**Product**
A mains-powered table-top camera that turns to watch a dog at home and throws it treats when the owner taps a phone.

**Who needs it, and why**
- Owners who are out all day want to see, hear and reward the dog wherever it is in the room.

**Goals**
- 1080p picture by day and night, with two-way sound, covering the whole room from one camera.
- Half a turn within 8 s.
- Treats fly the way the camera looks and land at least 1.5 m away from a shelf 1.1 m high.
- A toss is a few treats, 5 g, finished within 5 s of the command.
- Dry treats of 8 to 10 mm. Room for at least 100; allow 180 g.
- The owner refills it and clears out crumbs without tools.

**Limits**
- Within a 140 mm circle and 250 mm high.
- At most 1 kg without the adapter.
- Power from our 5 V, 2 A USB-C adapter. Plug body 12.35 x 6.5 mm, up to 30 mm long; cord 3.5 mm.
- 2.4 GHz Wi-Fi.

**Use**
- Indoors, 5 to 35 °C, beside good furniture.
- Crumbs, drool, licking, and teeth at any opening.
- May be knocked off a 0.75 m table; it must stay closed.
- Ten tosses a day for five years, about 20,000.

**Business**
- 200,000 a year.
- Factory cost at most US$45, for a shop price near US$150.

**Making**
- We assemble in our own plant. Contract shops supply machining, sheet metal, die casting, plastics and rubber, woodwork, extrusions, springs, painting and circuit boards. Motors, fasteners and bearings come from catalogues.

## Design

**What a toss from a shelf asks for**

The outlet sits 72 mm above the shelf, so a treat falls 1.17 m. Thrown 30° upward, it needs 2.7 m/s to land 1.5 m out. For 5 g that is ½ × 0.005 × 2.7² = 18 mJ. The paddle and friction take their share too, so I aim for about 50 mJ.

The supply gives 10 W, and the camera and radio draw on it all the time, with the night lamps after dark. A motor driving the paddle directly would have to deliver 50 mJ within about 13 mm of travel. That takes some 10 ms, or about 5 W of mechanical power. A spinning wheel avoids the peak but needs a second motor to feed it. A spring wound slowly by a small gearmotor does both jobs with one motor, which also suits the cost aim.

**Turning the whole body**

Treats must fly where the lens looks. If only a camera head turned, the thrower would need its own aiming axis. So the whole body turns on a low fixed base, with lens and outlet on one side.

Stops allow ±135°. The lens then needs 90° across to close the circle, and a 132° lens does that. An endless turn would need slip rings; limited travel needs only a lead that twists.

A plain sliding ring of 41.5 mm radius under 10 N, with friction of 0.2, costs 0.083 N m. The pan drive gives 0.034 × 3 × 0.9 = 0.092 N m, so almost nothing would be left. A much smaller ring would turn easily but let a tall body rock. Twelve 5 mm steel balls in moulded grooves cut the drag to a few thousandths of a newton metre, and cost less than a bought turntable bearing.

A 5 V geared stepper stands on the turning floor. Its 18-tooth nylon pinion runs round a fixed 54-tooth acetal gear, module 0.8. Fifteen rpm becomes five, or 30° a second. The gear carries a hollow journal that centres the floor. A screwed cap of 15.5 mm radius overlaps the floor's hole of 11.65 mm radius, so the base stays on when the body is lifted.

**One turn of a cam, one toss**

A gearmotor drives a double cam through 3:1 and 2.5:1 gears. One lobe rocks the chamber door through 60°. A snail beside it draws the striker back 24° and drops it.

The striker spring rises from 3.6 to 9 N over 8.3 mm, so it stores 6.3 × 8.3 = 52 mJ. Its wire sees about 420 MPa, modest for hard-drawn stainless over 20,000 tosses.

At the cam, the striker needs at most 9 N × 20 mm × 28.5/250 = 0.021 N m. The door needs about 4 N × 15.4 mm × 0.59 = 0.036 N m. Even added, that is 0.057 N m before friction and stirring, against 0.015 × 7.5 × 0.85 = 0.095 N m steady. With friction I estimate 0.07 to 0.085 N m, still to be tested. The driver's current limit allows 0.21 N m for a jam. After 10 s without a finished turn, the motor reverses, but only as far as its home flag, so after a jam in the draw the snail's step doesn't back into the striker.

**Metering treats without nipping them**

A pocketed wheel can shear a treat caught at its edge. I use a rocking acetal drum of 22 mm radius as the hopper's floor. It stirs as it moves, and its scoop carries three or four treats out under a silicone wiper, which gives way. They fall into a 22 mm wide channel in front of the paddle.

**Crumbs below, gears outside**

The toss case is two PC-ABS halves on a vertical joint. All its pins lie parallel, so the mechanism is built up in one open half. The greased gears sit outside under their own cover, and a wall divides the treat path from the cam, which runs dry. The case has no bottom: crumbs fall into a drawer that also roofs the pan journal. The drawer slides out through the rear.

**An hourglass that must leave its moulds**

The base needs room for the ball race, and the lid needs a wide mouth; between them the body narrows to about 89 mm. A one-piece shell would trap its core at that waist. Front and rear shells of 3 mm white ABS meet in a lapped seam, with four side clips and screws at both ends. Gussets on the lower bosses spread the blow of a fall.

At 200,000 a year nearly every plastic piece is injection moulded, with draft and cored sections. ABS serves for skin and structure, PC-ABS for the toss case, and acetal against nylon for running pairs. Seals, feet, wiper and bumper are pressed silicone. The lid is routed from 25 mm bamboo board and lacquered. It costs more than a moulded lid; I spend that here because it is the piece people touch most, and the camera stands beside good furniture.

**Seeing in the dark, and shedding heat**

A black polycarbonate window passes infrared and hides the lamps. The camera is a bought module with a switched filter. The 1 W video processor gives its heat through a pad to a die-cast finned plate. Five notches in the floor admit air under the skirt, and eleven slots high in the rear shell let it out. The infrared board has a long tail to spread its own heat.

**Power across the turning joint**

The socket lies in a trough under the base, with finger room beside the plug and a notch that grips the cord. A three-core lead rises through the hollow journal, has 46 mm free to twist, and runs forward to a clip on the floor. Every other harness turns with the body. The main board's three two-core leads have plugs of different widths, so none fits another's socket.

**Assembly and service**

Base, balls, floor and cap go together from above. The finished toss unit is screwed to the floor, then the shells close round it. Their lower screws are driven through holes in the base, and the four feet plug those holes. The hopper drops in from the top. An owner removes only the lid, its seal and the drawer.

**Check against the brief**

- Size: met, 125 mm across, 139 mm over the two ears of the base, and 225 mm high, against 140 and 250 mm.
- Mass: met, 860 g of the 1 kg allowed.
- Whole-room view: met, ±135° plus the lens.
- Treats anywhere in the room: missed. They can't be aimed into the 90° behind, which only the edge of the picture covers. The brief wants the dog rewarded anywhere in the room, so I ask the buyer: may we count on a wall behind the camera, or must the stops open wider, at the cost of more twist in the lead and a longer way round from one stop to the other? The model doesn't have wider stops.
- Half a turn in 8 s: met by the motor's rating, 6 s. A view just across the stops can take 270° of travel, and so 9 s. I ask the buyer whether the 8 s covers that too; if so, the pan gears must go from 3:1 to 2.6:1.
- Treats fly where the camera looks: met, since lens and outlet share one body.
- Throw of 1.5 m: to be tested; I estimate 1.7 m, with a wide scatter.
- Toss within 5 s: about 3 s unloaded; to be tested with treats.
- 100 treats: met by volume, about 150 of 10 mm.
- Treats of 8 to 10 mm, a few a toss: to be tested, for jams and for the count. Two 11 mm treats abreast fill the channel, so larger ones are ruled out.
- Supply: met on rating; the lead carries 1.7 A at most, and the adapter gives 2 A.
- Plug and cord: met. The trough is 13.4 mm wide and 43 mm long for a body of 12.35 x 30 mm, whose top at 5.9 + 3.25 = 9.15 mm stays under the 9.4 mm roof. The 3.3 mm notch grips the 3.5 mm cord.
- Refilling and crumbs without tools: met, the lid lifts off with about 5 N and the drawer pulls out with about 8 N.
- Closed after a 0.75 m fall: missed at the lid. It weighs about 0.1 kg and is held by some 5 N of seal friction, so it comes off at about 5 g, and a fall gives far more. That is the price of a lid that lifts straight off, and the brief doesn't allow it. Before release the lid must get a latch to the hopper that opens by hand; drop tests with 180 g of treats inside have to set its strength, and it adds a part and a movement to each refill. How it grips the bamboo and the hopper is still to be worked out, and the model doesn't have it yet. The shells and the drawer's catches are to be tested.
- Wi-Fi, picture, sound, heat at 35 °C, bites, drool, licking and 20,000 tosses: to be tested.
- Cost: not costed; the parts and assembly must be priced against the US$45 before release. One toss motor, the moulded ball race and slide-free moulds for most inner parts serve it.

The other weak spot is tipping. Empty and standing loose, a push from the front of at most 8.4 × 57.5/215 = 2.2 N at the rim topples it, after it rocks some 4.5° on its feet. Ballast up to the 1 kg limit would only raise that to 2.6 N, so I leave it out. From a 1.1 m shelf about a kilogram could land on a dog or a child, so the base has an ear on each side for a wood screw into the shelf. The ears are 18 mm wide and 3.3 mm thick, with the screws 5.5 mm out from the base. At 20 MPa in the ABS each holds 20 × 18 × 3.3²/6/5.5 = 119 N. The two lie 42 mm behind the front feet, so they bear a push of (2 × 119 + 8.4) × 42/215 = 48 N at the rim. Two 3 x 20 mm countersunk screws must come in the box, and the instructions must forbid a shelf without them; the parts list doesn't have the screws yet. The plug goes in first; the pairing switch also lies under the base, so pairing anew means undoing the screws. The push that the ears have to bear is to be tested, and so is the pan joint's screwed cap, which then takes the same push.

design.py (build123d, millimetres) builds the pieces and their assembly, and ends with product, the parts list, where each made piece names the folder of its shop programs. Its other words: bodies: what moves as one, the first standing still; joins: how the copies of a body hold; joints: a tree, each at 0 in the pose drawn; after: joints that move first; holds_by: the pair that keeps a setting, or hand, or load; stops: copies that meet at the end of a range; couples: gears, screws, belts and cables; followers: pushed along until they touch; springs: their two ends; cables: drawn only; order: each copy with the way it comes from, and how far; show: about six seconds of the product at work; comes_out: pulls right out; limbs: a latch, tab or flap that bends as part of its piece; yearly: how many are made in a year; spec: the ratings, loads, sizes and flows of such a product; drives: what moves each axis; tools: tool points with their payload. Part 1 of 3:

FILE: design.py
"""Rotating pet camera with a treat tosser.

The white body pans on a ball race in the dark base. Inside it, one gearmotor turns a double cam: the lobe rocks the chamber door,
a drum that stirs the hopper and tips a scoop of treats into the pocket, and the snail then draws the striker and lets it fly.
"""
import functools
import math

from build123d import *


# ---- Moulding and screws
DRAFT = 1
FINE_DRAFT = 0.6  # on faces that fit or run
SHUT_OFF = 3  # lean of an open end, where the mould's halves shut on each other
ROOT, RIB_ROOT = 1, 0.6  # radii of inside corners between walls, and at the feet of ribs and bosses
SMALL, LARGE = 2.2, 2.9  # thread-forming screws
PILOT = {SMALL: 1.75, LARGE: 2.3}
CLEAR = {SMALL: 2.5, LARGE: 3.2}
BOSS = {SMALL: 4.8, LARGE: 6.4}
SPIGOT, SPIGOT_H = 4.6, 0.9  # a boss's end, which locates the piece screwed to it
LEAD_IN = 0.4
LAND, BEARING_LAND = 3, 10  # lengths of a cored hole that go without draft
PLAY, PRESS = 0.1, 0.09
PIN_ROOM = 0.7  # end room of a pin between blind holes: ISO 2338 allows 0.5 on the length

# ---- Skin: two cones that meet in the waist
SKIRT_R, SKIRT_Z = 62.8, 4.5  # 125 across once the edge is rounded
WAIST_R, WAIST_Z, WAIST_BLEND = 43.7, 162, 60
RIM_R, RIM_Z = 54.3, 215
HEIGHT = 225
WALL = 3
LAP, LAP_Z = 2, (12, 208)  # the lapped seam of the shells
SHELL_RIBS_Z, RIB_START, RIB_DEPTH = (108, 146), 18, 1.8
VENTS, VENT_W, VENT_PITCH, VENT_Z = 11, 2, 4.4, (179, 195)  # warm air leaves through the rear shell
CLIPS_Z, CLIP_W, CLIP_REACH, CLIP_BARB = (70, 129), 7, 8, 0.45  # side clips of the shells
SLOT_W, SLOT_Z, SLOT_CORNER = 24, 157, 4
PORT_D, PORT_Z, LAUNCH = 24.4, 72, 30
LENS_Z, MIC_Z, MIC_HOLE = 187, 173, 1.5
WINDOW_TOP, WINDOW_SINK, WINDOW_BACK, WINDOW_FLANGE = 210.6, 1.2, 4.2, 3
BEZEL_D, BEZEL_FRONT, BEZEL_SEAT, COVER_D, COVER_T, COVER_DOME = 17, 48.4, 44.4, 13, 1, 0.5
LID_R, LID_FOOT_R, LID_EDGE, LID_PLUG_R = 54.3, 52.8, 1, 49.7
TAB_W, TAB_Z, TAB_ROOT = 23.4, 211, 1.5

# ---- Base and pan joint
BASE_R, BASE_Z, BASE_EDGE, BASE_TOP, LIP_TOP = 60, 0.8, 2.5, 3.8, 9
EAR_X, EAR_W, EAR_CORNER, EAR_Z, SHELF_SCREW_X, SHELF_SINK = (50, 69.5), 18, 6, (0.2, 3.5), 65.5, 1.5  # two ears take 3 mm countersunk wood screws into the shelf
PAN_RANGE = 135
RACE_R, RACE_W, BALL_D, BALLS, BALL_Z, RACE_GAP = 41.5, 6.6, 5, 12, 14.8, 3.8
FOOT_R, FOOT_ANGLE, FOOT_D, FOOT_HOLE, FOOT_H, FOOT_TOP = 51.5, 55, 10.4, 6.6, 1.6, 6.5  # feet plug the screwdriver holes
TROUGH_W, TROUGH_Y, TROUGH_L, TROUGH_TOP, TROUGH_END, USB_Z = 13.4, 12.5, 43, 9.4, 1.1, 5.9  # takes a USB-C plug's 12.35 x 6.5 overmould, up to 30 long
WELL_W, WELL_Y, WELL_CORNER = 32, (16, 31), 5  # room for finger and thumb beside the plug
RESET_AT, RESET_HOLE = (5.6, -7.2), 1.6  # the pairing switch on the USB board, and its pin hole
CORD_GRIP, CORD_TOP = 3.3, 3.7  # a notch that grips the 3.5 cord and keeps it under the turning skirt
USB_W, USB_H, USB_L = 8.94, 3.2, 6.8  # USB Type-C receptacle, mouth 8.34 x 2.56
PAN_MODULE, PAN_TEETH, PAN_PINION_TEETH = 0.8, 54, 18
GEAR_Z, GEAR_TOP, GEAR_WEB, GEAR_SCREW_R = 13, 18, 2.2, 15.5
JOURNAL_R, RETAINER_R, RETAINER_T, RETAINER_SPIGOT, RETAINER_SCREW_R, SUNK_HEAD, CABLE_BORE = 11.5, 15.5, 2, 1.2, 8.5, 3.8, 9.4
FLOOR_R, FLOOR_Z, FLOOR_TOP, END_PLAY = 57.5, 18.6, 21.6, 0.4
AIR_NOTCHES, AIR_NOTCH_W, AIR_NOTCH_DEPTH = (25, 155, 200, 270, 340), 16, 3  # cool air comes in under the skirt
LEAD_D, LEAD_Z, LEAD_CLIP, GROMMET_Z = 2.2, 25.3, (0, -42), 17.6  # the power lead across the pan joint
STOP_R, STOP_W, STOP_T, STOP_Z = (49, 56.5), 10, 2.2, (12.6, 15.6)
BASE_RIB, BASE_RIB_TOP, BASE_ROOT, KEEPER_TOP = 2, 9.5, 0.8, 12.3
HOME_R, FLAG_T = 30, 1.5
STEPPER_Z, STEPPER_TURN = 25.5, 55
LUG_H, TOP_SCREW_R, TOP_SCREW_ANGLE = 8, 44.7, 50  # the shells' screw bosses
GUSSET_T, GUSSET_PITCH, GUSSET_SLOPE = 1.5, 4.4, 60  # two on each lower boss
DRAWER_W, DRAWER_WALL, DRAWER_TOP, DRAWER_SHELF, DRAWER_Y, DRAWER_PLAY = 29.2, 1.4, 30.3, 26.9, (-17, 20), 0.3  # its front end and its step
CATCH_Y, CATCH_T, CATCH_GAP, CATCH_BARB, NAIL_NOTCH = (39, 54.4), 1.4, 1.2, 0.5, (12, 2)  # the drawer's two spring catches let go at a pull of about 8 N

# ---- Toss unit. Its frame has X to the rear, Y up and Z along the pins.
CASE_IN, BAY_IN, CASE_WALL = 11, 19, 2.4  # half the width of the treat channel, and of the bay round the door, for treats of 8 to 10 mm
CHUTE_Z, CHUTE_BLEND, CASE_EDGE = (101, 111), 5, 1.8  # where the bay narrows to the channel; the outer edges leave the gear cover its seat
SIDE_PLAY = 0.4
TUBE_END, DIFFUSER_END, POCKET = 14, 30, 48  # down the launch line from the port
CHANNEL_END = -98  # about the striker's pin: the channel ends, open, under the drawn paddle
SWING_R, STRIKER_REST, STRIKER_SWING = 32, -34, 24
STRIKER_TAIL, STRIKER_TAIL_ANGLE, STRIKER_NOSE, NOSE_END, STRIKER_WEB, PADDLE_T = 20, 62, 1.3, 0.5, 3.5, 2.4
SPRING_SEAT, SPRING_D, SPRING_WIRE, SPRING_COILS, SPRING_FITTED, SPRING_FREE = (3.4, -20), 9, 0.8, 10, 26, 31.5  # 52 mJ throws a scoop about 1.7 m from a 1.1 m shelf
BUMPER_SEAT, BUMPER_D, BUMPER_L, BUMPER_PIN_L, STOP_PAD, OVERRUN = (14, -7), 9, 16, 24, 11, 4.5  # the last in degrees of the striker
DOOR_AT, DOOR_SWING, DOOR_WALL, DRUM_R, DRUM_END, SCRAPER_ANGLE = (12, 116), 60, 2, 22, -11, 52  # angles about the door's rod
SCOOP_HEEL, SCOOP_LIP, SCOOP_CORNER = 88, 123, (13.4, 92)  # takes three or four treats of 10 mm
WIPER_AT, WIPER_ANGLE, WIPER_L, WIPER_T, WIPER_GRIP = (-4.5, 157), 103, 21.5, (3.6, 2.1), 6  # its root, and its thickness at root and tip
DOOR_TAIL, DOOR_TAIL_ANGLE, DOOR_SHOE, DOOR_WEB = 15, -43, 7, (-6.2, -3.6)  # the wide shoe keeps the lobe's pressure angle under 45 degrees
DOOR_POST, RETURN_ANCHOR, RETURN_Z, POST_D, POST_SHOULDER = (15.5, -12), (35.3, 72.6), 7, 3.2, 5.8  # the post by radius and angle
RETURN_D, RETURN_WIRE, RETURN_COILS, RETURN_FREE = 6.6, 0.6, 30, 29  # its lengths are taken inside the hooks
CAM_AT, CAM_PIN, CAM_PIN_L, CAM_HUB, CAM_FLAT, CAM_SPLIT, SNAIL_W, LOBE_W, CAM_RIM, FLAG_R = (22, 93), 4, 45, 8, 3.3, -3, 6, 3, 1.5, 12.8
DRAW, DROP, UNDERCUT = (70, 320), 326, 1.3  # cam angles over which the striker is drawn, where it is let go, and the hollow of the step
OPENS, SHUTS = (5, 165), (185, 355)  # cam angles of the door
PIN, PIN_L, IDLER_PIN_L, HUB, RUN = 3, 30, 16, 7.6, 0.2
FIRST_STAGE, SECOND_STAGE, TRAIN_ANGLE = (0.5, 18, 54), (0.6, 18, 45), -80  # module, pinion, wheel
FIRST_Z, SECOND_Z, COVER_IN, COVER_WALL, COVER_R = (15.2, 18.2), (18.7, 22.7), 23.6, 2, 15
THRUST_R = 11.9  # the cover bears on the cam gear's rim, and stands clear of the gates on both hubs
MOTOR_SINK = 0.9
THROAT_R, THROAT_FRONT, NECK_TOP, COLLAR_TOP, COLLAR_WALL = 36, -0.9, 163, 166.5, 1.6  # round about the pan axis, and flat behind the wiper
CASE_SILL, KEEL_T, CASE_FEET, CASE_FOOT_X = 30.6, 2.4, ((-29, 27), (32, 31.2)), 30.5  # the case is open below its sill
CASE_EARS = [(-30.5, 100), (-27, 136.5), (37, 133.5)]
KEEL_SCREW, SUNK_SCREW = (-38.5, 35), (25, 38)
COVER_SCREWS = [(3, 101), (21, 46.5)]
FORK_AT, FORK_X, FORK_GAP = (-4, 134), 24.5, 3.3  # holds the harness

# ---- Camera bay. Its frame has X to the right, Y up and Z forward from the pan axis.
CHASSIS_BACK, CHASSIS_T, CHASSIS_W, CHASSIS_Z, BITE_RIB_X = 29.5, 2, 50, (152, 195.3), 14.1
CHASSIS_SCREWS = [(x, z) for z in (156, 186) for x in (-19.5, 19.5)]
MAIN_SCREWS = [(x, z) for z in (163.5, 177.5) for x in (-22, 22)]
CAMERA_W, CAMERA_Z, CAMERA_T, CAMERA_HOLES, HOLDER_W, LENS_D, LENS_FRONT = 25, (176.5, 194.5), 1, 20, 13.6, 12, 47.2  # M12 x 0.5 lens
FILTER_COIL = (6, -8.2, 11.6, -3.6)  # the coil of the module's day and night filter, about the lens
CUP_BACK, MIC_PAD, BOOT_D, BOOT_L, MIC_D, MIC_H, MIC_HORN = 43, 40.6, 8.4, 4.6, 6, 2.2, 4.2
CHIP_Z, CHIP_W, CHIP_H, PAD_T = 170.5, 9, 0.9, 1.5
SINK_W, SINK_Z, SINK_GAP, SINK_T, FIN_Z, FIN_H, FINS, FIN_PITCH = 51, (152, 181), 3.2, 3.2, (159, 177.5), 4.4, 8, 4.6  # 8 clear of the hopper's front wall
SPEAKER_Z, SPEAKER_SEAT, GASKET_T, CLAMP_SCREW_X, GRILLE_HOLE, GRILLE_PITCH = 51.2, 48.5, 1.5, 23.5, 2, 3.4

# ---- Hopper
MOUTH_R, HOPPER_WALL, HOPPER_TOP, FLANGE_T, FLANGE_GAP, LUG_Z, SCREW_CUP = 39.7, 2.4, 210.6, 2, 0.15, 206.5, 4.8
ROOF_Z, ROOF_SLOPE, FUNNEL_SLOPE, HOPPER_BLEND = 205.2, 33, 40, 10  # the roof over the camera sheds into the funnel; holds about 150 treats of 10 mm
STOPPER_R, STOPPER_Z, STOPPER_CHAMFER, SEAL_Z, SEAL_GROOVE, SEAL_H, SEAL_IN, SEAL_BAND = 38.9, 204.6, 1, 206.4, 3, 2.8, 36.4, 1.2
SEAL_FIN, SEAL_FIN_Z, SEAL_SQUEEZE = 0.5, 0.7, 0.3  # the fin folds into the groove, so the lid comes off with about 5 N

# ---- Bought units, to their data sheets
STEPPER_CAN, STEPPER_H, STEPPER_OFFSET, STEPPER_EARS, STEPPER_EAR_T = 28, 19, 8, 35, 0.8
STEPPER_SHAFT, STEPPER_SHAFT_L, STEPPER_FLATS, STEPPER_FLATS_L, STEPPER_BOX = 5, 10, 3, 6, 17
MOTOR_W, MOTOR_H, MOTOR_GEARS, MOTOR_CAN, MOTOR_SHAFT, MOTOR_FLAT, MOTOR_SHAFT_L, MOTOR_HOLES = 12, 10, 9, 15, 3, 2.5, 10, 9
SPEAKER_D, SPEAKER_H, SPEAKER_RIM, SPEAKER_RIM_H, SPEAKER_TRAY, SPEAKER_FLOOR, SPEAKER_CUP = 36, 5.5, 2.4, 0.7, 3, 29, 16
SENSOR = (13, 6, 10.8, 5)  # slotted optical switch: length, width, height, slot
SOCKETS = {  # length, width, height, height with its plug
    "PH3": (7.9, 4.5, 6, 8), "PH8": (17.9, 4.5, 6, 8), "XH5": (14.9, 5.75, 7, 9.8),
    "MX2": (4.25, 3.2, 4.2, 5.7), "MX3": (5.5, 3.2, 4.2, 5.7), "MX4": (6.75, 3.2, 4.2, 5.7), "MX5": (8, 3.2, 4.2, 5.7)}


def polar(radius, angle, about=(0, 0)):
    return about[0] + radius * math.cos(math.radians(angle)), about[1] + radius * math.sin(math.radians(angle))


def swung(point, angle, about=(0, 0)):
    """A point of a lever's own frame, with the lever turned by angle on a pivot at about."""
    return polar(math.hypot(*point), math.degrees(math.atan2(point[1], point[0])) + angle, about)


def slope(angle):
    return math.tan(math.radians(angle))


def skin_r(z):
    """The body's outer radius on its two cones."""
    r, end = (SKIRT_R, SKIRT_Z) if z < WAIST_Z else (RIM_R, RIM_Z)
    return WAIST_R + (r - WAIST_R) * (z - WAIST_Z) / (end - WAIST_Z)


def launch_line(along, above=0):
    """A point of the toss frame, so far in from the port and so far above the line of flight."""
    return swung((along, above), -LAUNCH, (-skin_r(PORT_Z), PORT_Z))


def centres(stage):
    return stage[0] * (stage[1] + stage[2]) / 2


# ---- Places that follow from the sizes
TOSS = Plane.YZ
FRONT = Plane.XZ
REAR = Plane((0, 0, 0), x_dir=(-1, 0, 0), z_dir=(0, 1, 0))
TUBE = Plane((0, *launch_line(0)), x_dir=(1, 0, 0), z_dir=(0, *polar(1, 180 - LAUNCH)))
CLIP_CATCH = CLIP_REACH - 2 * PLAY
CASE_OUT, BAY_OUT = CASE_IN + CASE_WALL, BAY_IN + CASE_WALL
STRIKER_AT = launch_line(POCKET, SWING_R)
BUMPER_AT = swung(BUMPER_SEAT, STRIKER_REST, STRIKER_AT)
SPRING_ANGLE = STRIKER_REST + STRIKER_SWING / 2
SPRING_FRONT = swung(SPRING_SEAT, STRIKER_REST, STRIKER_AT)
SPRING_REAR = polar(SPRING_FITTED, SPRING_ANGLE, SPRING_FRONT)
RETURN_POST = polar(*DOOR_POST, DOOR_AT)
RETURN_ANGLE = math.degrees(math.atan2(RETURN_POST[1] - RETURN_ANCHOR[1], RETURN_POST[0] - RETURN_ANCHOR[0]))
RETURN_FITTED = round(math.dist(RETURN_POST, RETURN_ANCHOR) + POST_D, 1)  # the hooks bear on the far sides of the posts
RETURN_ENDS = polar(-POST_D / 2, RETURN_ANGLE, RETURN_ANCHOR), polar(POST_D / 2, RETURN_ANGLE, RETURN_POST)
IDLER_AT = polar(centres(SECOND_STAGE), TRAIN_ANGLE, CAM_AT)
MOTOR_AT = polar(centres(FIRST_STAGE), TRAIN_ANGLE, IDLER_AT)
MOTOR_SCREWS = [polar(MOTOR_HOLES / 2, a, MOTOR_AT) for a in (90, 270)]
CAM_PIN_Z, IDLER_PIN_Z = -CASE_IN - 4, (FIRST_Z[0] + SECOND_Z[1] - IDLER_PIN_L - PIN_ROOM) / 2  # the floors of their left holes
WINDOW_AT = launch_line(DIFFUSER_END - 4)
PINION_AT = (-centres((PAN_MODULE, PAN_PINION_TEETH, PAN_TEETH)), 0)
STEPPER = Plane((*PINION_AT, STEPPER_Z), x_dir=(*polar(1, STEPPER_TURN + 90), 0), z_dir=(0, 0, -1))
STEPPER_SCREWS = [tuple(STEPPER.from_local_coords((x * STEPPER_EARS / 2, -STEPPER_OFFSET)))[:2] for x in (-1, 1)]
FEET = [polar(FOOT_R, a) for a in (-FOOT_ANGLE, 180 + FOOT_ANGLE, FOOT_ANGLE, 180 - FOOT_ANGLE)]  # the front pair first
TOP_SCREWS = [polar(TOP_SCREW_R, a) for a in (-TOP_SCREW_ANGLE, 180 + TOP_SCREW_ANGLE, TOP_SCREW_ANGLE, 180 - TOP_SCREW_ANGLE)]
GEAR_SCREWS = [polar(GEAR_SCREW_R, a) for a in (30, 150, 270)]
RETAINER_SCREWS = [polar(RETAINER_SCREW_R, a) for a in (90, 210, 330)]
UNIT_SCREWS = [((x, y), sole) for y, sole in CASE_FEET for x in (-CASE_FOOT_X, CASE_FOOT_X)]
CASE_SCREWS = [*CASE_EARS, KEEL_SCREW, SUNK_SCREW]
CAMERA_SCREWS = [(s * CAMERA_HOLES / 2, LENS_Z) for s in (-1, 1)]
DRAWER_PANEL = DRAWER_W / 2 + CATCH_GAP + CATCH_T
JOURNAL_TOP = FLOOR_TOP + END_PLAY
FLANGE_Z = HOPPER_TOP - FLANGE_T
CHASSIS_FRONT = CHASSIS_BACK + CHASSIS_T
SPEAKER_FACE = SPEAKER_SEAT - GASKET_T * 2 / 3
CLAMP_SEAT = SPEAKER_FACE - SPEAKER_RIM_H - 0.5

BOARD_T, BOARD_CORNER, BOARD_HOLE = 1.2, 1.5, 2.4
BOARDS = {
    "USB board": (Plane((0, 0, USB_Z + USB_H / 2 + BOARD_T), x_dir=(-1, 0, 0), z_dir=(0, 0, -1)), (-9.8, -10.2, 9.8, TROUGH_Y - TROUGH_END - PLAY), [(-6.9, -1.5), (6.9, -1.5)]),
    "Pan board": (Plane((HOME_R, 0, 24.2)), (-11, -19, 21, 21), [(-7.5, 17.5), (17.5, -15.5)]),
    "Toss board": (Plane((-17.7, CAM_AT[0] - FLAG_R, CAM_AT[1]), x_dir=(0, -1, 0), z_dir=(-1, 0, 0)), (-26, -20, 12, 13), [(8.5, 9.5), (-22.5, -16.5)]),
    "Status board": (Plane((20.7, *WINDOW_AT), x_dir=(0, -1, 0), z_dir=(-1, 0, 0)), (-26, -6, 5, 22), [(-22, -2), (-15, 18)]),
    "Infrared board": (Plane((0, -34, 160.5), x_dir=(1, 0, 0), z_dir=(0, -1, 0)), (-15.5, -42, 15.5, 6), [(-12, -1), (12, -1)]),  # its long tail cools the emitters
    "Main board": (Plane((0, -23.5, 0), x_dir=(-1, 0, 0), z_dir=(0, 1, 0)), (-31.6, 143, 31.6, 190.4), MAIN_SCREWS),
}
PORTS = {  # socket: board, reference, kind, place on the board, turn, on the back
    "USB power": ("USB board", "J2", "PH3", (0, 0), 90, True),
    "Pan power": ("Pan board", "J1", "PH3", (-7, -9.5), 90, False),
    "Pan stepper": ("Pan board", "J2", "XH5", (5.5, -14), 0, False),
    "Pan trunk": ("Pan board", "J3", "PH8", (14, 4), 90, False),
    "Toss control": ("Toss board", "J1", "MX5", (-4, 9), 0, False),
    "Toss motor": ("Toss board", "J2", "MX2", (-14, -16.5), 0, False),
    "Status control": ("Status board", "J1", "MX5", (-3, 15), 0, True),
    "Infrared supply": ("Infrared board", "J1", "MX3", (-0.6, -3.5), 0, True),
    "Main trunk": ("Main board", "J1", "PH8", (-28.2, 153.5), 90, False),
    "Main toss": ("Main board", "J2", "MX5", (28.4, 154), 90, False),
    "Main status": ("Main board", "J3", "MX5", (-28.4, 168), 90, False),
    "Main infrared": ("Main board", "J4", "MX3", (26.1, 146.3), 0, False),
    "Main microphone": ("Main board", "J5", "MX2", (28.4, 170), 90, False),
    "Main speaker": ("Main board", "J6", "MX4", (28.4, 162.5), 90, False),
}
CAMERA_SOCKET, CAMERA_SOCKET_AT = (11.9, 3, 3.4), (0, 183)
COAX_AT = (-28, 184)
ANTENNA, ANTENNA_AT = (30, 10, 0.4), (13, 146)
FOIL, FOIL_Y = (50, 24, 0.3), -16.6


def board_screws(name, frame=Plane.XY):
    """Where a board's screw holes lie in another frame."""
    plane, _, holes = BOARDS[name]
    return [tuple(frame.to_local_coords(plane.from_local_coords(hole)))[:2] for hole in holes]


def board_level(name, frame=Plane.XY, top=False):
    return frame.to_local_coords(BOARDS[name][0].from_local_coords((0, 0, BOARD_T * top))).Z


# ---- Features. Each adds to, or cuts from, the piece that is being built.
def outline(points):
    """A polygon; a third number rounds that corner."""
    clockwise = sum(a[0] * b[1] - a[1] * b[0] for a, b in zip(points, [*points[1:], points[0]])) < 0
    with BuildSketch(mode=Mode.PRIVATE) as sketch:
        Polygon(*[p[:2] for p in (points[::-1] if clockwise else points)], align=None)
        for x, y, radius in (p for p in points if len(p) == 3):
            fillet(sketch.vertices().sort_by_distance((x, y, 0))[0], radius)
    return sketch.face()


def strip(start, end, width):
    heading = math.degrees(math.atan2(end[1] - start[1], end[0] - start[0]))
    return outline([polar(width / 2, heading + side, point) for point, side in ((start, -90), (end, -90), (end, 90), (start, 90))])


def rectangle(x0, y0, x1, y1, radius=0):
    return outline([(*p, radius) if radius else p for p in ((x0, y0), (x1, y0), (x1, y1), (x0, y1))])


def grown(points, margin):
    face = outline(points)
    return Face(face.outer_wire().offset_2d(margin)) if margin else face


def prism(face, z0, z1, draft=DRAFT, mode=Mode.ADD, on=Plane.XY):
    """The face at z0, drawn to z1 and narrowing by the draft."""
    foot = Plane((0, 0, z0), z_dir=(0, 0, z1 - z0))
    solid = Solid.extrude(Pos(0, 0, z0) * face, (0, 0, z1 - z0))
    if draft:
        solid = solid.draft([side for side in solid.faces() if abs(side.normal_at().Z) < 0.5], foot, draft)
    add(on * solid, mode=mode)


def corners(part, inside=True):
    """The sharp inside corners of a part, or its sharp outside edges."""
    sides = {}
    for face in part.faces():
        for edge in face.edges():
            sides.setdefault(edge, []).append((edge, face.normal_at(edge @ 0.5)))
    pairs = [(*pair[0], pair[1][1]) for pair in sides.values() if len(pair) == 2]
    return ShapeList(edge for edge, left, right in pairs if left.get_angle(right) > 5 and (left.cross(right).dot(edge % 0.5) < 0) == inside)


def at_height(*levels):
    """Picks the edges that lie flat at one of these heights."""
    return lambda edge: any(all(abs((edge @ t).Z - z) < 0.001 for t in (0, 0.3, 1)) for z in levels)


def posts(places, d, z0, z1, draft=DRAFT, mode=Mode.ADD, on=Plane.XY):
    """Round posts, d across at z0 and narrowing toward z1."""
    h, axes = abs(z1 - z0), [Plane((*place, z0), z_dir=(0, 0, z1 - z0)) for place in places]
    add([on * (Solid.make_cone(d / 2, d / 2 - h * slope(draft), h, a) if draft else Solid.make_cylinder(d / 2, h, a)) for a in axes], mode=mode)


def holes(places, d, z0, z1, lead_in=LEAD_IN, on=Plane.XY):
    """Cored holes from z0 to z1, with a lead-in at z0; deep ones taper beyond their land."""
    knee = z0 + math.copysign(LAND, z1 - z0) if abs(z1 - z0) > LAND + 0.5 else z1
    posts(places, d, z0, knee, 0, Mode.SUBTRACT, on)
    if knee != z1:
        posts(places, d, knee, z1, DRAFT, Mode.SUBTRACT, on)
    if lead_in:
        posts(places, d + 2 * lead_in, z0, z0 + math.copysign(lead_in + 0.1, z1 - z0), 45, Mode.SUBTRACT, on)


def pin_seats(places, d, z0, z1):
    """Blind holes for steel pins from z0 to z1, in bosses that close them."""
    posts(places, d + 3.8, z0, z1 + math.copysign(1.7, z1 - z0), 2)
    holes(places, d + 0.04, z0, z1)


def running_bore(d, z0, z1):
    """A long bore that two core pins form: a land in the middle, and draft toward both ends."""
    flared = (z1 - z0 - BEARING_LAND) / 2
    mouth = d / 2 + flared * slope(FINE_DRAFT)
    turned([(0, z0), (mouth + 0.3, z0), (mouth, z0 + 0.3), (d / 2, z0 + flared), (d / 2, z1 - flared), (mouth, z1 - 0.3), (mouth + 0.3, z1), (0, z1)], mode=Mode.SUBTRACT)


def bosses(places, screw, z0, z1, depth, spigot=0, on=Plane.XY):
    """Screw bosses from z0 to z1 with their pilot holes."""
    way = math.copysign(1, z1 - z0)
    posts(places, BOSS[screw] + 2 * abs(z1 - z0) * slope(FINE_DRAFT), z0, z1, FINE_DRAFT, on=on)
    if spigot:
        posts(places, spigot, z1, z1 + way * 0.7, 5, on=on)
    holes(places, PILOT[screw], z1 + way * 0.7 * bool(spigot), z1 - way * depth, 0.2, on)


def turned(points, arc=360, mode=Mode.ADD, on=Plane.XY):
    """A section of (radius, height) points, revolved."""
    add(on * Solid.revolve(Plane.XZ * outline(points), arc, Axis.Z), mode=mode)


def teeth(module, count, backlash=0.12):
    """An involute spur gear's outline, 20 degrees, with a tooth on +X."""
    pitch = module * count / 2
    base, root, tip = pitch * math.cos(math.radians(20)), pitch - 1.25 * module, pitch + module
    involute = lambda r: math.sqrt((r / base) ** 2 - 1) - math.acos(base / r)
    half = lambda r: math.degrees((math.pi / 2 - backlash) * module / (2 * pitch) + involute(pitch) - involute(max(r, base)))
    edges = []
    for k in range(count):
        middle = 360 * k / count
        rise, fall = ([polar(r, middle + side * half(r)) for r in (root, pitch, tip)] for side in (-1, 1))
        following = polar(root, middle + 360 / count - half(root))
        edges += [Edge.make_three_point_arc(*rise), Edge.make_line(rise[2], fall[2]), Edge.make_three_point_arc(*fall[::-1]), Edge.make_line(fall[0], following)]
    return Face(Wire(edges))


def keyed_bore(d, flats, z0, z1):
    """A bore with flats at the given distances along Y."""
    with BuildSketch(mode=Mode.PRIVATE) as bore:
        Circle(d / 2)
        add(rectangle(-d, flats[0], d, flats[1]), mode=Mode.INTERSECT)
    prism(bore.face(), z0, z1, 0, Mode.SUBTRACT)


# ---- Skin
@functools.cache
def envelope(depth):
    """All that lies deeper than depth under the skin."""
    low, high = -20, HEIGHT + 20
    with BuildPart() as core:
        turned([(0, low), (skin_r(low) - depth, low), (WAIST_R - depth, WAIST_Z, WAIST_BLEND), (skin_r(high) - depth, high), (0, high)])
    return core.part


def slot_outline(grow, top):
    with BuildSketch(mode=Mode.PRIVATE) as slot:
        with Locations((0, SLOT_Z + SLOT_W / 2)):
            Circle(SLOT_W / 2 + grow)
        add(rectangle(-SLOT_W / 2 - grow, SLOT_Z + SLOT_W / 2, SLOT_W / 2 + grow, top))
    return slot.face()


def lug_plane(z, lean):
    """The hidden end of a pair of shell bosses, which leans so that the core draws."""
    return Plane((0, FOOT_R * 0.7, z), x_dir=(1, 0, 0), z_dir=(0, -slope(lean), 1))


LOWER_LUGS = lug_plane(FLOOR_TOP + LUG_H, 2)
UPPER_LUGS = lug_plane(LUG_Z - LUG_H + 1, -2)


def lap(depth, reach, margin):
    """The inner part of the wall along both seams: the front shell's tongue, or the rear shell's rebate."""
    with BuildPart() as tongue:
        add(envelope(depth[0]))
        prism(rectangle(-SKIRT_R, reach[0], SKIRT_R, reach[1]), LAP_Z[0] + margin, LAP_Z[1] - margin, 0, Mode.INTERSECT)
        add(envelope(depth[1]), mode=Mode.SUBTRACT)
    return tongue.part


def lugs(places, screw, face, end, keep, web):
    """Upright screw bosses, each tied to the wall by a web in the given direction.."""
    way = 1 if keep == Keep.BOTTOM else -1
    with BuildPart() as pair:
        for x, y in places:
            prism(strip((x, y), (x * web[0], y * web[1]), 1.7), face + way * (LUG_H + 2), face + way * 0.5, FINE_DRAFT)
        bosses(places, screw, face + way * (LUG_H + 2), face, LUG_H + 2)
        split(bisect_by=end, keep=keep)
        add(envelope(WALL - 0.3), mode=Mode.INTERSECT)
    return pair.part


def gussets():
    """They run up the wall from the lower bosses, and take the blow if the camera falls.."""
    y, top = FEET[2][1], FLOOR_TOP + 3 * LUG_H
    root, tip = GUSSET_T / 2 + (SKIRT_R - y) * slope(FINE_DRAFT), GUSSET_T / 2
    with BuildPart() as webs:
        for x in [place[0] + side * GUSSET_PITCH / 2 for place in FEET[2:] for side in (-1, 1)]:
            prism(outline([(x - tip, y), (x + tip, y), (x + root, SKIRT_R), (x - root, SKIRT_R)]), FLOOR_TOP + 0.5, top, -FINE_DRAFT)
        split(bisect_by=Plane((0, y, FLOOR_TOP + LUG_H), z_dir=(0, -slope(GUSSET_SLOPE), 1)), keep=Keep.BOTTOM)
        add(envelope(WALL - 0.3), mode=Mode.INTERSECT)
    return webs.part


@functools.cache
def half_shell():
    """What both shells share, on the side y > 0."""
    with BuildPart() as shell:
        inner = lambda z: skin_r(z) - WALL
        turned([(inner(SKIRT_Z), SKIRT_Z), (SKIRT_R, SKIRT_Z, 2), (WAIST_R, WAIST_Z, WAIST_BLEND), (RIM_R, RIM_Z, 0.6),
                (inner(RIM_Z), RIM_Z), (WAIST_R - WALL, WAIST_Z, WAIST_BLEND)], 180)
        for z in SHELL_RIBS_Z:  # stiffening ribs
            turned([(inner(z) + 1, z - 0.9), (inner(z) + 1, z + 0.9), (inner(z) - RIB_DEPTH, z + 0.5), (inner(z) - RIB_DEPTH, z - 0.5)], 180 - 2 * RIB_START, on=Plane.XY.rotated((0, 0, RIB_START)))
        add(lugs(FEET[2:], LARGE, FLOOR_TOP, LOWER_LUGS, Keep.BOTTOM, (1.5, 1)))
        add(gussets())
        add(lugs(TOP_SCREWS[2:], SMALL, LUG_Z, UPPER_LUGS, Keep.TOP, (1.3, 1.3)))
    return shell.part


def seam_frame(z):
    """On the inner wall at the right seam: X out through the wall, Y to the rear, Z up the cone."""
    return Plane((skin_r(z) - WALL, 0, z), x_dir=(1, 0, skin_r(z) - skin_r(z + 1)), z_dir=(skin_r(z + 1) - skin_r(z), 0, 1))


def side_clips(profile, width, mode, run_out=0):
    """A profile at each clip; a run-out carries it straight down until it leaves the wall."""
    feet = [seam_frame(z) * (Pos(0, 0, -width / 2) * outline(profile)) for z in CLIPS_Z]
    clips = [Solid.extrude(foot, seam_frame(z).z_dir * width) for foot, z in zip(feet, CLIPS_Z)]
    clips += [Solid.extrude(foot, Vector(slope(DRAFT), 0, -1) * run_out) for foot in feet if run_out]
    add(clips + [clip.mirror(Plane.YZ) for clip in clips], mode=mode)


def port_r(along):
    return PORT_D / 2 - along * slope(1.5)


def port_hole():
    return TUBE * Solid.make_cone(port_r(12), port_r(-12), 24, Plane.XY.offset(-12))


def make_front_shell():
    with BuildPart() as mounts:  # for the camera chassis
        posts(CHASSIS_SCREWS, BOSS[SMALL] + 0.5, RIM_R, CHASSIS_FRONT, FINE_DRAFT, on=FRONT)
        add(envelope(WALL - 1.8), mode=Mode.INTERSECT)
    with BuildPart() as shell:
        add(half_shell().rotate(Axis.Z, 180))
        add(lap((WALL / 2 + 0.05, WALL - 0.1), (-0.5, LAP), 0.3))
        side_clips([(-1, -11), (0.6, -11), (0.5, CLIP_REACH), (0.6 + CLIP_BARB, CLIP_REACH), (0.1, CLIP_REACH + 2.5), (-0.75, CLIP_REACH + 2.5)], CLIP_W, Mode.ADD)
        add(mounts.part)
        for x, z in CHASSIS_SCREWS:  # cored down to the wall
            holes([(x, z)], PILOT[SMALL], CHASSIS_FRONT, math.sqrt(skin_r(z) ** 2 - x ** 2) - WALL, 0.2, FRONT)
        with BuildSketch(FRONT.offset(CHASSIS_FRONT)) as slot:
            add(slot_outline(0, RIM_Z + 5))
            add(rectangle(-SLOT_W, RIM_Z + 0.05, SLOT_W, RIM_Z + 5))
            fillet([v for v in slot.vertices() if abs(v.X) < SLOT_W - 1 and v.Y > RIM_Z - 1], SLOT_CORNER)
        extrude(amount=RIM_R, mode=Mode.SUBTRACT)
        add(port_hole(), mode=Mode.SUBTRACT)
    return shell.part


def rear_openings(margin=0):
    """The vents, and the way in for the crumb drawer with a notch for a finger nail.."""
    x, nail, top = DRAWER_PANEL + DRAWER_PLAY + margin, NAIL_NOTCH[0] / 2 + margin, DRAWER_TOP + DRAWER_PLAY + margin
    half = [(x, FLOOR_TOP - DRAWER_PLAY - margin), (x, top), (nail + NAIL_NOTCH[1], top), (nail, top + NAIL_NOTCH[1])]
    with BuildPart() as openings:
        prism(outline(half + [(-a, z) for a, z in half[::-1]]), SKIRT_R - 9, SKIRT_R, -FINE_DRAFT, on=REAR)
        for k in range(VENTS):
            with BuildSketch(mode=Mode.PRIVATE) as vent:
                with Locations(((k - (VENTS - 1) / 2) * VENT_PITCH, sum(VENT_Z) / 2)):
                    SlotOverall(VENT_Z[1] - VENT_Z[0] + 2 * margin, VENT_W + 2 * margin, rotation=90)
            prism(vent.face(), WAIST_R - 8, RIM_R, -FINE_DRAFT, on=REAR)
    return openings.part


def make_rear_shell():
    speaker, clamp = [(0, SPEAKER_Z)], [(x, SPEAKER_Z) for x in (-CLAMP_SCREW_X, CLAMP_SCREW_X)]
    with BuildPart() as seat:  # speaker seat and its two bosses
        posts(speaker, SPEAKER_D + 0.2, SKIRT_R, SPEAKER_SEAT, on=REAR)
        posts(speaker, SPEAKER_D - 3.6, SPEAKER_SEAT, SKIRT_R, mode=Mode.SUBTRACT, on=REAR)
        bosses(clamp, SMALL, SKIRT_R, CLAMP_SEAT - 2, 5.2, on=REAR)
        add(envelope(WALL - 1), mode=Mode.INTERSECT)
    with BuildPart() as shell:
        add(half_shell())
        add(lap((WALL / 2, 2.5 * WALL), (-1, LAP + 0.2), 0), mode=Mode.SUBTRACT)
        side_clips([(-3, -1), (0.65, -1), (0.6, CLIP_CATCH), (-3, CLIP_CATCH)], CLIP_W + 0.6, Mode.SUBTRACT)
        side_clips([(-3, CLIP_CATCH), (0.7 + CLIP_BARB, CLIP_CATCH), (0.15, CLIP_CATCH + 3), (-3, CLIP_CATCH + 3)], CLIP_W + 0.6, Mode.SUBTRACT, 22)
        add(seat.part)
        grille = speaker + [polar(ring * GRILLE_PITCH, 60 * k / ring, speaker[0]) for ring in range(1, 5) for k in range(6 * ring)]
        holes(grille, GRILLE_HOLE, SPEAKER_SEAT, SKIRT_R, 0, REAR)
        add(rear_openings(), mode=Mode.SUBTRACT)
    return shell.part


def make_window():
    lens, mic = [(0, LENS_Z)], [(0, MIC_Z)]
    with BuildPart() as flange:  # taped behind the shell
        prism(slot_outline(WINDOW_FLANGE, WINDOW_TOP), CHASSIS_FRONT, RIM_R, 0, on=FRONT)
        add(envelope(WALL), mode=Mode.INTERSECT)
    with BuildPart() as window:
        prism(slot_outline(-PLAY, WINDOW_TOP), CHASSIS_FRONT, RIM_R, 0, on=FRONT)
        add(flange.part)
        add(envelope(WINDOW_BACK), mode=Mode.SUBTRACT)
        posts(lens, BEZEL_D + 3.2, RIM_R, CUP_BACK, on=FRONT)  # light-tight cup round the lens
        posts(mic, BOOT_D - 1, RIM_R, MIC_PAD, on=FRONT)  # flat for the microphone boot
        add(envelope(WINDOW_SINK), mode=Mode.INTERSECT)
        posts(lens, BEZEL_D + 0.4, RIM_R, BEZEL_SEAT, FINE_DRAFT, Mode.SUBTRACT, FRONT)
        holes(lens, LENS_D + 0.4, CUP_BACK, RIM_R, 0.3, FRONT)
        posts(mic, MIC_HOLE, MIC_PAD, RIM_R, 0, Mode.SUBTRACT, FRONT)
        posts(mic, MIC_HORN, MIC_PAD, MIC_PAD + 3.4, 22, Mode.SUBTRACT, FRONT)
    return window.part


def make_lens_bezel():
    r, h, bore, seat = BEZEL_D / 2, BEZEL_FRONT - BEZEL_SEAT, LENS_D / 2 + 0.1, COVER_D / 2 + 0.05
    with BuildPart() as bezel:
        turned([(bore + 0.1, 0), (r + 0.05, 0), (r, h, 0.3), (r - 0.6, h), (r - 1, h - 0.4), (r - 1.4, h), (seat + 0.03, h), (seat, h - COVER_T), (bore, h - COVER_T)])
    return bezel.part


def make_lens_cover():
    """A dome of even thickness, so that it leaves the camera's focus alone; a flat land seats it in the bezel."""
    rim, land = COVER_D / 2 - 0.03, LENS_D / 2
    front = (rim ** 2 + COVER_DOME ** 2) / (2 * COVER_DOME)
    centre = COVER_T + COVER_DOME - front
    with BuildPart() as cover:
        with BuildSketch(Plane.XZ):
            with BuildLine():
                back = (0, centre + math.hypot(land, centre))
                TangentArc(back, (land, 0), tangent=(1, 0))
                Polyline((land, 0), (COVER_D / 2, 0), (rim, COVER_T))
                TangentArc((0, COVER_T + COVER_DOME), (rim, COVER_T), tangent=(1, 0))
                Line((0, COVER_T + COVER_DOME), back)
            make_face()
        revolve(axis=Axis.Z)
    return cover.part


def mouth_r(z):
    return MOUTH_R - (HOPPER_TOP - z) * slope(DRAFT)


def lid_r(z):
    return LID_FOOT_R + (LID_R - LID_FOOT_R) * (z - RIM_Z) / (HEIGHT - RIM_Z)


def make_lid():
    with BuildPart() as lid:
        turned([(0, STOPPER_Z), (STOPPER_R - STOPPER_CHAMFER, STOPPER_Z), (STOPPER_R, STOPPER_Z + STOPPER_CHAMFER), (STOPPER_R, SEAL_Z), (SEAL_IN, SEAL_Z), (SEAL_IN, SEAL_Z + SEAL_GROOVE),
                (STOPPER_R, SEAL_Z + SEAL_GROOVE), (STOPPER_R, TAB_Z), (lid_r(TAB_Z), TAB_Z), (LID_R, HEIGHT, LID_EDGE), (0, HEIGHT)])
        with BuildSketch(Plane.XY.offset(TAB_Z)) as rebate:  # sits in the rim, and leaves the tab that fills the slot
            Circle(LID_R + 5)
            Circle(LID_PLUG_R, mode=Mode.SUBTRACT)
            Rectangle(TAB_W, LID_R + 2, align=(Align.CENTER, Align.MAX), mode=Mode.SUBTRACT)
            fillet([v for v in rebate.vertices() if abs(abs(v.X) - TAB_W / 2) < 0.01 and v.Y > -LID_PLUG_R], TAB_ROOT)
        extrude(amount=RIM_Z - TAB_Z, mode=Mode.SUBTRACT)
    return lid.part


def make_lid_seal():
    band, tip = SEAL_IN + SEAL_BAND, mouth_r(SEAL_Z + SEAL_FIN_Z) + SEAL_SQUEEZE
    with BuildPart() as seal:
        turned([(SEAL_IN, 0), (band, 0), (band, SEAL_FIN_Z), (tip, SEAL_FIN_Z), (tip, SEAL_FIN_Z + SEAL_FIN), (band, SEAL_FIN_Z + SEAL_FIN), (band, SEAL_H), (SEAL_IN, SEAL_H)])
    return seal.part


# ---- Base and pan joint
def race_groove(side):
    """The ball track above (1) or below (-1) the balls."""
    add(Solid.make_torus(RACE_R, BALL_D / 2 + 0.2, Plane.XY.offset(BALL_Z - side * 0.2)), mode=Mode.SUBTRACT)


def plug_trough():
    """Room for the USB-C plug and two fingers under the base, with the socket's mouth at one end and the cord's notch at the other."""
    mouth = USB_W / 2 + 0.6
    with BuildPart() as room:
        prism(rectangle(-TROUGH_W / 2 - 0.2, TROUGH_Y + PLAY, TROUGH_W / 2 + 0.2, TROUGH_Y + TROUGH_L), 0, TROUGH_TOP)
        prism(rectangle(-WELL_W / 2, WELL_Y[0], WELL_W / 2, WELL_Y[1], WELL_CORNER), 0, TROUGH_TOP)
        fillet(room.edges().filter_by(at_height(TROUGH_TOP)), ROOT)
        prism(rectangle(-mouth, TROUGH_Y - TROUGH_END - BASE_ROOT - 0.3, mouth, TROUGH_Y + 1), 0, USB_Z + USB_H / 2 + 0.2, SHUT_OFF)
        prism(rectangle(-CORD_GRIP / 2, TROUGH_Y + 1, CORD_GRIP / 2, BASE_R + 1), 0, CORD_TOP)
        prism(rectangle(-CORD_GRIP / 2 + PLAY, BASE_R - 2.3, CORD_GRIP / 2 - PLAY, BASE_R + 0.5), CORD_TOP, SKIRT_Z - 0.5)
    return room.part


def make_base():
    top, inner, outer = BALL_Z - RACE_GAP / 2, RACE_R - RACE_W / 2, RACE_R + RACE_W / 2
    keeper = -PINION_AT[0]
    with BuildPart() as tunnel:
        prism(rectangle(-TROUGH_W / 2 - 2.3, TROUGH_Y - TROUGH_END, TROUGH_W / 2 + 2.3, BASE_R), BASE_TOP, TROUGH_TOP + 1.9)
        prism(rectangle(-WELL_W / 2 - 2, WELL_Y[0] - 2, WELL_W / 2 + 2, WELL_Y[1] + 2, WELL_CORNER), BASE_TOP, TROUGH_TOP + 1.9)
        posts([(0, 0)], 2 * (BASE_R - 2.5), BASE_TOP, top, mode=Mode.INTERSECT)
    with BuildPart() as base:
        turned([(0, BASE_Z), (BASE_R, BASE_Z, BASE_EDGE), (BASE_R, BASE_Z + BASE_EDGE), (BASE_R - 0.1, SKIRT_Z - 0.6), (BASE_R - 2.2, SKIRT_Z - 0.6, BASE_ROOT),
                (BASE_R - 2.4, LIP_TOP), (BASE_R - 4, LIP_TOP), (BASE_R - 4.2, BASE_TOP), (0, BASE_TOP)])  # the lip keeps crumbs out
        turned([(inner - 0.2, BASE_TOP), (outer + 0.2, BASE_TOP), (outer, top, 0.5), (inner, top, 0.5)])  # lower race
        turned([(inner + 1.7, BASE_Z), (outer - 1.7, BASE_Z), (outer - 1.9, top - 3, 0.6), (inner + 1.9, top - 3, 0.6)], mode=Mode.SUBTRACT)
        add(tunnel.part)
        prism(rectangle(-TROUGH_W / 2 - 2.3, inner, TROUGH_W / 2 + 2.3, outer), BASE_TOP, BASE_Z)
        race_groove(-1)
        for y in (-STOP_W / 2 - PLAY, STOP_W / 2 + PLAY - STOP_T):  # the pan stop: two cheeks and a web
            prism(rectangle(STOP_R[0], y, STOP_R[1], y + STOP_T), BASE_TOP, STOP_Z[1], FINE_DRAFT)
        prism(strip(*[(sum(STOP_R) / 2, side * (STOP_W / 2 - 1)) for side in (-1, 1)], STOP_T), BASE_TOP, STOP_Z[1], FINE_DRAFT)
        turned([(keeper - 1.1, BASE_TOP), (keeper + 1.1, BASE_TOP), (keeper + 0.9, KEEPER_TOP), (keeper - 0.9, KEEPER_TOP)])  # keeps the pan pinion on its shaft
        for angle in range(30, 360, 60):  # ribs from the gear's bosses out to the race
            if angle != 90:
                prism(strip(polar(GEAR_SCREW_R + 2, angle), polar(inner + 1, angle), BASE_RIB), BASE_TOP, BASE_RIB_TOP)
        prism(rectangle(HOME_R - FLAG_T / 2 - 0.2, -2.5, HOME_R + FLAG_T / 2 + 0.2, 2.5), BASE_TOP, FLOOR_Z - 0.8)  # home flag
        bosses(board_screws("USB board"), SMALL, BASE_TOP, board_level("USB board", top=True), 5.8)
        fillet(corners(base.part).filter_by(at_height(BASE_TOP)), BASE_ROOT)
        bosses(GEAR_SCREWS, LARGE, BASE_TOP, GEAR_Z, GEAR_Z - BASE_TOP + 0.8, SPIGOT)
        posts(FEET, FOOT_D, BASE_TOP, FOOT_TOP)
        posts(FEET, FOOT_D + 0.4, BASE_Z, FOOT_H, 5, Mode.SUBTRACT)
        holes(FEET, FOOT_HOLE, FOOT_H, FOOT_TOP)
        add(plug_trough(), mode=Mode.SUBTRACT)
        holes([(-RESET_AT[0], RESET_AT[1])], RESET_HOLE, BASE_Z, BASE_TOP)
        for angle in (0, 180):  # ears that hold the base to a shelf; they end just above it, so that the screws don't bend them
            prism(rectangle(EAR_X[0], -EAR_W / 2, EAR_X[1], EAR_W / 2, EAR_CORNER).rotate(Axis.Z, angle), EAR_Z[1], EAR_Z[0])
        holes([(-SHELF_SCREW_X, 0), (SHELF_SCREW_X, 0)], CLEAR[LARGE], EAR_Z[1], EAR_Z[0], SHELF_SINK)
    return base.part


def make_foot():
    stem = FOOT_HOLE / 2 + 0.15
    with BuildPart() as foot:
        turned([(0, 0), (FOOT_D / 2, 0, 0.6), (FOOT_D / 2, FOOT_H), (stem, FOOT_H), (stem, FOOT_TOP - 0.8), (stem - 0.6, FOOT_TOP),
                (stem - 1.6, FOOT_TOP), (stem - 1.8, FOOT_H + 0.6), (0, FOOT_H + 0.6)])
    return foot.part

def make_fixed_gear():
    web, rim = GEAR_Z + GEAR_WEB, PAN_MODULE * (PAN_TEETH / 2 - 1.25) - 2
    with BuildPart() as gear:
        prism(teeth(PAN_MODULE, PAN_TEETH), GEAR_Z, GEAR_TOP, 0)
        posts([(0, 0)], 2 * rim, GEAR_TOP, web, mode=Mode.SUBTRACT)
        turned([(0, web), (JOURNAL_R + 0.06, web), (JOURNAL_R, JOURNAL_TOP - LEAD_IN), (JOURNAL_R - LEAD_IN, JOURNAL_TOP), (0, JOURNAL_TOP)])
        posts([(0, 0)], 2 * JOURNAL_R - 3.6, JOURNAL_TOP, web, mode=Mode.SUBTRACT)
        holes([(0, 0)], CABLE_BORE + 2, GEAR_Z, web, 0)
        bosses(RETAINER_SCREWS, SMALL, web, JOURNAL_TOP, 6)
        holes(GEAR_SCREWS, SPIGOT + PLAY, GEAR_Z, GEAR_Z + SPIGOT_H, 0.2)
        holes(GEAR_SCREWS, CLEAR[LARGE], GEAR_Z, web, 0)
    return gear.part


def make_retainer():
    bore, pilot = CABLE_BORE / 2, RETAINER_SCREW_R - BOSS[SMALL] / 2 - PLAY
    with BuildPart() as retainer:
        turned([(bore, -RETAINER_SPIGOT), (pilot - 0.3, -RETAINER_SPIGOT), (pilot, 0), (RETAINER_R, 0), (RETAINER_R - 0.1, RETAINER_T, 0.5), (bore, RETAINER_T, 0.3)])
        with Locations(*[(*place, RETAINER_T) for place in RETAINER_SCREWS]):  # sunk heads: the power lead sweeps over them
            CounterSinkHole(CLEAR[SMALL] / 2, SUNK_HEAD / 2 + 0.2, counter_sink_angle=90)
    return retainer.part


def make_lead_grommet():
    """Threaded on the power lead and pushed into the retainer from below. It grips the lead over the plug, keeps drips out, and its bell mouth sets the bend.."""
    r, grip, bend = CABLE_BORE / 2 + 0.1, LEAD_D / 2, 3 * LEAD_D
    seat, top = JOURNAL_TOP - RETAINER_SPIGOT, JOURNAL_TOP + RETAINER_T - 0.6
    rise = LEAD_Z - bend - PLAY
    with BuildPart() as grommet:
        with BuildSketch(Plane.XZ):
            with BuildLine():
                mouth = (bend - math.sqrt((bend - grip) ** 2 - (top - rise) ** 2), top)
                Polyline((grip, rise), (grip, GROMMET_Z), (r + 0.7, GROMMET_Z), (r + 0.7, seat), (r, seat), (r, top - LEAD_IN), (r - LEAD_IN, top), mouth)
                TangentArc((grip, rise), mouth, tangent=(0, 1))
            make_face()
        revolve(axis=Axis.Z)
    return grommet.part


def make_ball_cage():
    with BuildPart() as cage:
        turned([(RACE_R - 4, 0), (RACE_R + 4, 0), (RACE_R + 3.9, 3), (RACE_R - 3.9, 3)])
        with Locations((0, 0, 3)), PolarLocations(RACE_R, BALLS, 180 / BALLS):
            CounterSinkHole(BALL_D / 2 + 0.15, BALL_D / 2 + 0.4, counter_sink_angle=90)
    return cage.part


def make_floor():
    race = BALL_Z + RACE_GAP / 2
    with BuildPart() as floor:
        turned([(JOURNAL_R + 0.55, FLOOR_Z), (RACE_R - 2.6, FLOOR_Z), (RACE_R - 2.3, race), (RACE_R + 2.3, race), (RACE_R + 2.6, FLOOR_Z), (FLOOR_R, FLOOR_Z),
                (FLOOR_R - 0.1, FLOOR_TOP, 0.5), (JOURNAL_R + 0.15, FLOOR_TOP), (JOURNAL_R + 0.15, FLOOR_Z + LEAD_IN)])
        race_groove(1)
        for side in (-1, 1):  # the two lugs that meet the pan stop
            face, middle = -side * (STOP_W / 2 - 0.03), (sum(STOP_R) - 1.2) / 2
            for wall in (rectangle(STOP_R[0], face - side * STOP_T, STOP_R[1] - 1.2, face), strip((middle, face - side), (middle, face - side * 7), 1.8)):
                prism(wall.rotate(Axis.Z, -side * PAN_RANGE), FLOOR_Z, STOP_Z[0], FINE_DRAFT)
        for angle in (250, 290):
            prism(strip(polar(RETAINER_R + 9, angle), polar(STOP_R[0], angle), 1.5), FLOOR_TOP, FLOOR_TOP + 3.5)
        rail, stop = DRAWER_W / 2 + DRAWER_PLAY, DRAWER_Y[1] - PLAY  # guide and stop for the crumb drawer
        guide = [(rail + 1.5, stop - 1.5), (rail + 1.5, CATCH_Y[0] - 1), (rail + 0.8, CATCH_Y[0] - 1), (rail, CATCH_Y[0] - 4), (rail, stop)]
        prism(outline(guide + [(-x, y) for x, y in guide[::-1]]), FLOOR_TOP, FLOOR_TOP + 3.5)
        posts([polar(LEAD_D / 2 + 1, side, LEAD_CLIP) for side in (0, 180)], 2.3, FLOOR_TOP, LEAD_Z + LEAD_D / 2 + 0.2)  # they grip the power lead, and the toss case's keel keeps it in
        for angle in AIR_NOTCHES:
            prism(rectangle(FLOOR_R - AIR_NOTCH_DEPTH, -AIR_NOTCH_W / 2, FLOOR_R + 2, AIR_NOTCH_W / 2, 1).rotate(Axis.Z, angle), FLOOR_TOP, FLOOR_Z, mode=Mode.SUBTRACT)
        bosses(STEPPER_SCREWS, LARGE, FLOOR_TOP, STEPPER_Z, 6.3, 4.1)
        for place, sole in UNIT_SCREWS:
            seat = sole + (CASE_FOOT_X - BOSS[LARGE] / 2) * slope(FINE_DRAFT)
            bosses([place], LARGE, FLOOR_TOP, seat, seat - FLOOR_Z - 1.2)
        bosses(board_screws("Pan board"), SMALL, FLOOR_TOP, board_level("Pan board"), 6)
        holes([PINION_AT], PAN_MODULE * (PAN_PINION_TEETH + 2) + 1, FLOOR_TOP, FLOOR_Z, 0)
        prism(rectangle(HOME_R - SENSOR[0] / 2 - 0.5, -SENSOR[1] / 2 - 0.5, HOME_R + SENSOR[0] / 2 + 0.5, SENSOR[1] / 2 + 0.5, 0.8), FLOOR_TOP, FLOOR_Z, mode=Mode.SUBTRACT)
        holes(FEET, CLEAR[LARGE], FLOOR_Z, FLOOR_TOP, 0)
    return floor.part


def under_shelf(grow):
    """The room for the pan journal under the drawer's shelf, or with the drawer's wall grown on it."""
    step, top = DRAWER_Y[1] + PLAY + grow, DRAWER_SHELF + grow
    with BuildPart() as room:
        with BuildSketch(TOSS):
            add(outline([(-SKIRT_R, FLOOR_TOP), (step, FLOOR_TOP), (step - (top - FLOOR_TOP) * slope(SHUT_OFF), top, DRAWER_WALL / 2 + grow), (-SKIRT_R, top)]))
        extrude(amount=SKIRT_R, both=True)
    return room.part


def make_crumb_drawer():
    """Lies under the open toss case and over the pan journal, and takes crumbs and drips out through the rear shell.."""
    half, front, w = DRAWER_W / 2, DRAWER_Y[0], DRAWER_WALL
    blade, barb = DRAWER_PANEL - CATCH_T, DRAWER_PANEL + DRAWER_PLAY + CATCH_BARB
    catch = [(half - 0.5, CATCH_Y[0]), (blade, CATCH_Y[0]), (DRAWER_PANEL, CATCH_Y[0] + 2), (DRAWER_PANEL, CATCH_Y[1] - 4), (barb, CATCH_Y[1] - 1.6), (barb, CATCH_Y[1] - 0.8),
             (DRAWER_PANEL, CATCH_Y[1]), (blade, CATCH_Y[1]), (blade, CATCH_Y[0] + 2), (half - 0.5, CATCH_Y[0] + 2)]
    with BuildPart() as room:
        prism(rectangle(w - half, front + w, half - w, SKIRT_R, 1), DRAWER_TOP, FLOOR_TOP + w)
        posts([(0, 0)], 2 * (skin_r(DRAWER_TOP) - 1.6), DRAWER_TOP, FLOOR_TOP, mode=Mode.INTERSECT)
        add(under_shelf(w), mode=Mode.SUBTRACT)
        fillet(corners(room.part, inside=False).filter_by(at_height(DRAWER_TOP), reverse=True), w / 2)
    with BuildPart() as drawer:
        prism(rectangle(-half, front, half, SKIRT_R, 2), FLOOR_TOP, DRAWER_TOP, FINE_DRAFT)
        prism(rectangle(-DRAWER_PANEL, CATCH_Y[1] + CATCH_GAP, DRAWER_PANEL, SKIRT_R), FLOOR_TOP, DRAWER_TOP, FINE_DRAFT)
        for side in (-1, 1):
            prism(outline([(side * x, y) for x, y in catch]), FLOOR_TOP, FLOOR_TOP + 5, FINE_DRAFT)
        add(envelope(0), mode=Mode.INTERSECT)
        add(under_shelf(0), mode=Mode.SUBTRACT)
        add(room.part, mode=Mode.SUBTRACT)
    return drawer.part


def make_pan_pinion():
    end = STEPPER_Z - STEPPER_SHAFT_L
    with BuildPart() as pinion:
        prism(teeth(PAN_MODULE, PAN_PINION_TEETH), GEAR_Z - 0.2, GEAR_TOP + 0.2, 0)
        posts([(0, 0)], 8.6, GEAR_TOP + 0.2, end + STEPPER_FLATS_L)
        posts([(0, 0)], 8.6, GEAR_Z - 0.2, end, 2, Mode.SUBTRACT)
        keyed_bore(STEPPER_SHAFT - PRESS, ((PRESS - STEPPER_FLATS) / 2, (STEPPER_FLATS - PRESS) / 2), end, end + STEPPER_FLATS_L)
        posts([(0, 0)], STEPPER_SHAFT + 0.6, end + STEPPER_FLATS_L, end + STEPPER_FLATS_L - 0.8, 60, Mode.SUBTRACT)
    return pinion.part


DIFFUSER_R, TUBE_SOCKET = 13.4, 3
DIFFUSER_BEAD = [(DIFFUSER_R, 19.4), (DIFFUSER_R + 1.4, 20.2), (DIFFUSER_R + 1.4, 21.4), (DIFFUSER_R, 22.2)]  # radius, distance from the port
COLLAR_START, KEY_FLAT, TUBE_KEY = TUBE_END + TUBE_SOCKET + 0.3, 0.3, 0.7
GATE_FLAT = DIFFUSER_R + 0.8  # the diffuser's gate lies on this flat of its bead, 0.8 clear of the groove
TUBE_STEP = 0.3  # the tube's bore is this much inside the port, so that no edge stands in a treat's way
UPRIGHT = Plane((0, 0, 0), x_dir=(1, 0, 0), z_dir=(0, 1, 0))  # the pan axis, in the toss frame
CASE_TUBE = Plane((*launch_line(0), 0), x_dir=(*polar(1, 90 - LAUNCH), 0), z_dir=(*polar(1, -LAUNCH), 0))
WIPER = Plane((*WIPER_AT, 0), x_dir=(*polar(1, WIPER_ANGLE), 0), z_dir=(0, 0, 1))
SCRAPER = polar(DRUM_R + SIDE_PLAY, SCRAPER_ANGLE, DOOR_AT)
DRUM_BACK, LOBE_BACK = DOOR_AT[0] + DRUM_R + 0.7, 43.3
HOOD = [swung((0, -3.7), WIPER_ANGLE, WIPER_AT), (*swung((0, 3), WIPER_ANGLE, WIPER_AT), 1.5), (-15, 144, 10), (-22, 131, 10), (-25, 118, 10)]  # 14 and more over the scoop's heel
CASE_ROOM = [launch_line(DIFFUSER_END - 0.5, 3), launch_line(POCKET, 3), polar(SWING_R - 3, CHANNEL_END, STRIKER_AT), polar(SWING_R + 25, CHANNEL_END, STRIKER_AT), (35, CASE_SILL - 10),
             (35, 63.5, 3), (LOBE_BACK, 79, 3), (LOBE_BACK, 100.5, 3), (DRUM_BACK, 113, 3), (DRUM_BACK, 126.5, 15), SCRAPER, polar(20, 45, SCRAPER), (polar(20, 45, SCRAPER)[0], COLLAR_TOP + 5),
             (HOOD[0][0], COLLAR_TOP + 5), *HOOD, launch_line(DIFFUSER_END - 0.5, 15.5)]
CASE_HUMP = [(-10, 100), *[polar(r, angle, DOOR_AT) for r, angle in ((9.6, 157), (9.9, 108), (10, 75), (18.6, 63), (19, 30), (19, 0), (19.1, -15))],
             (35.6, 108.4), (41, 101), (41, 90), (-10, 90)]  # inside the drum the case stays narrow: it carries the rod and keeps the spring on its post
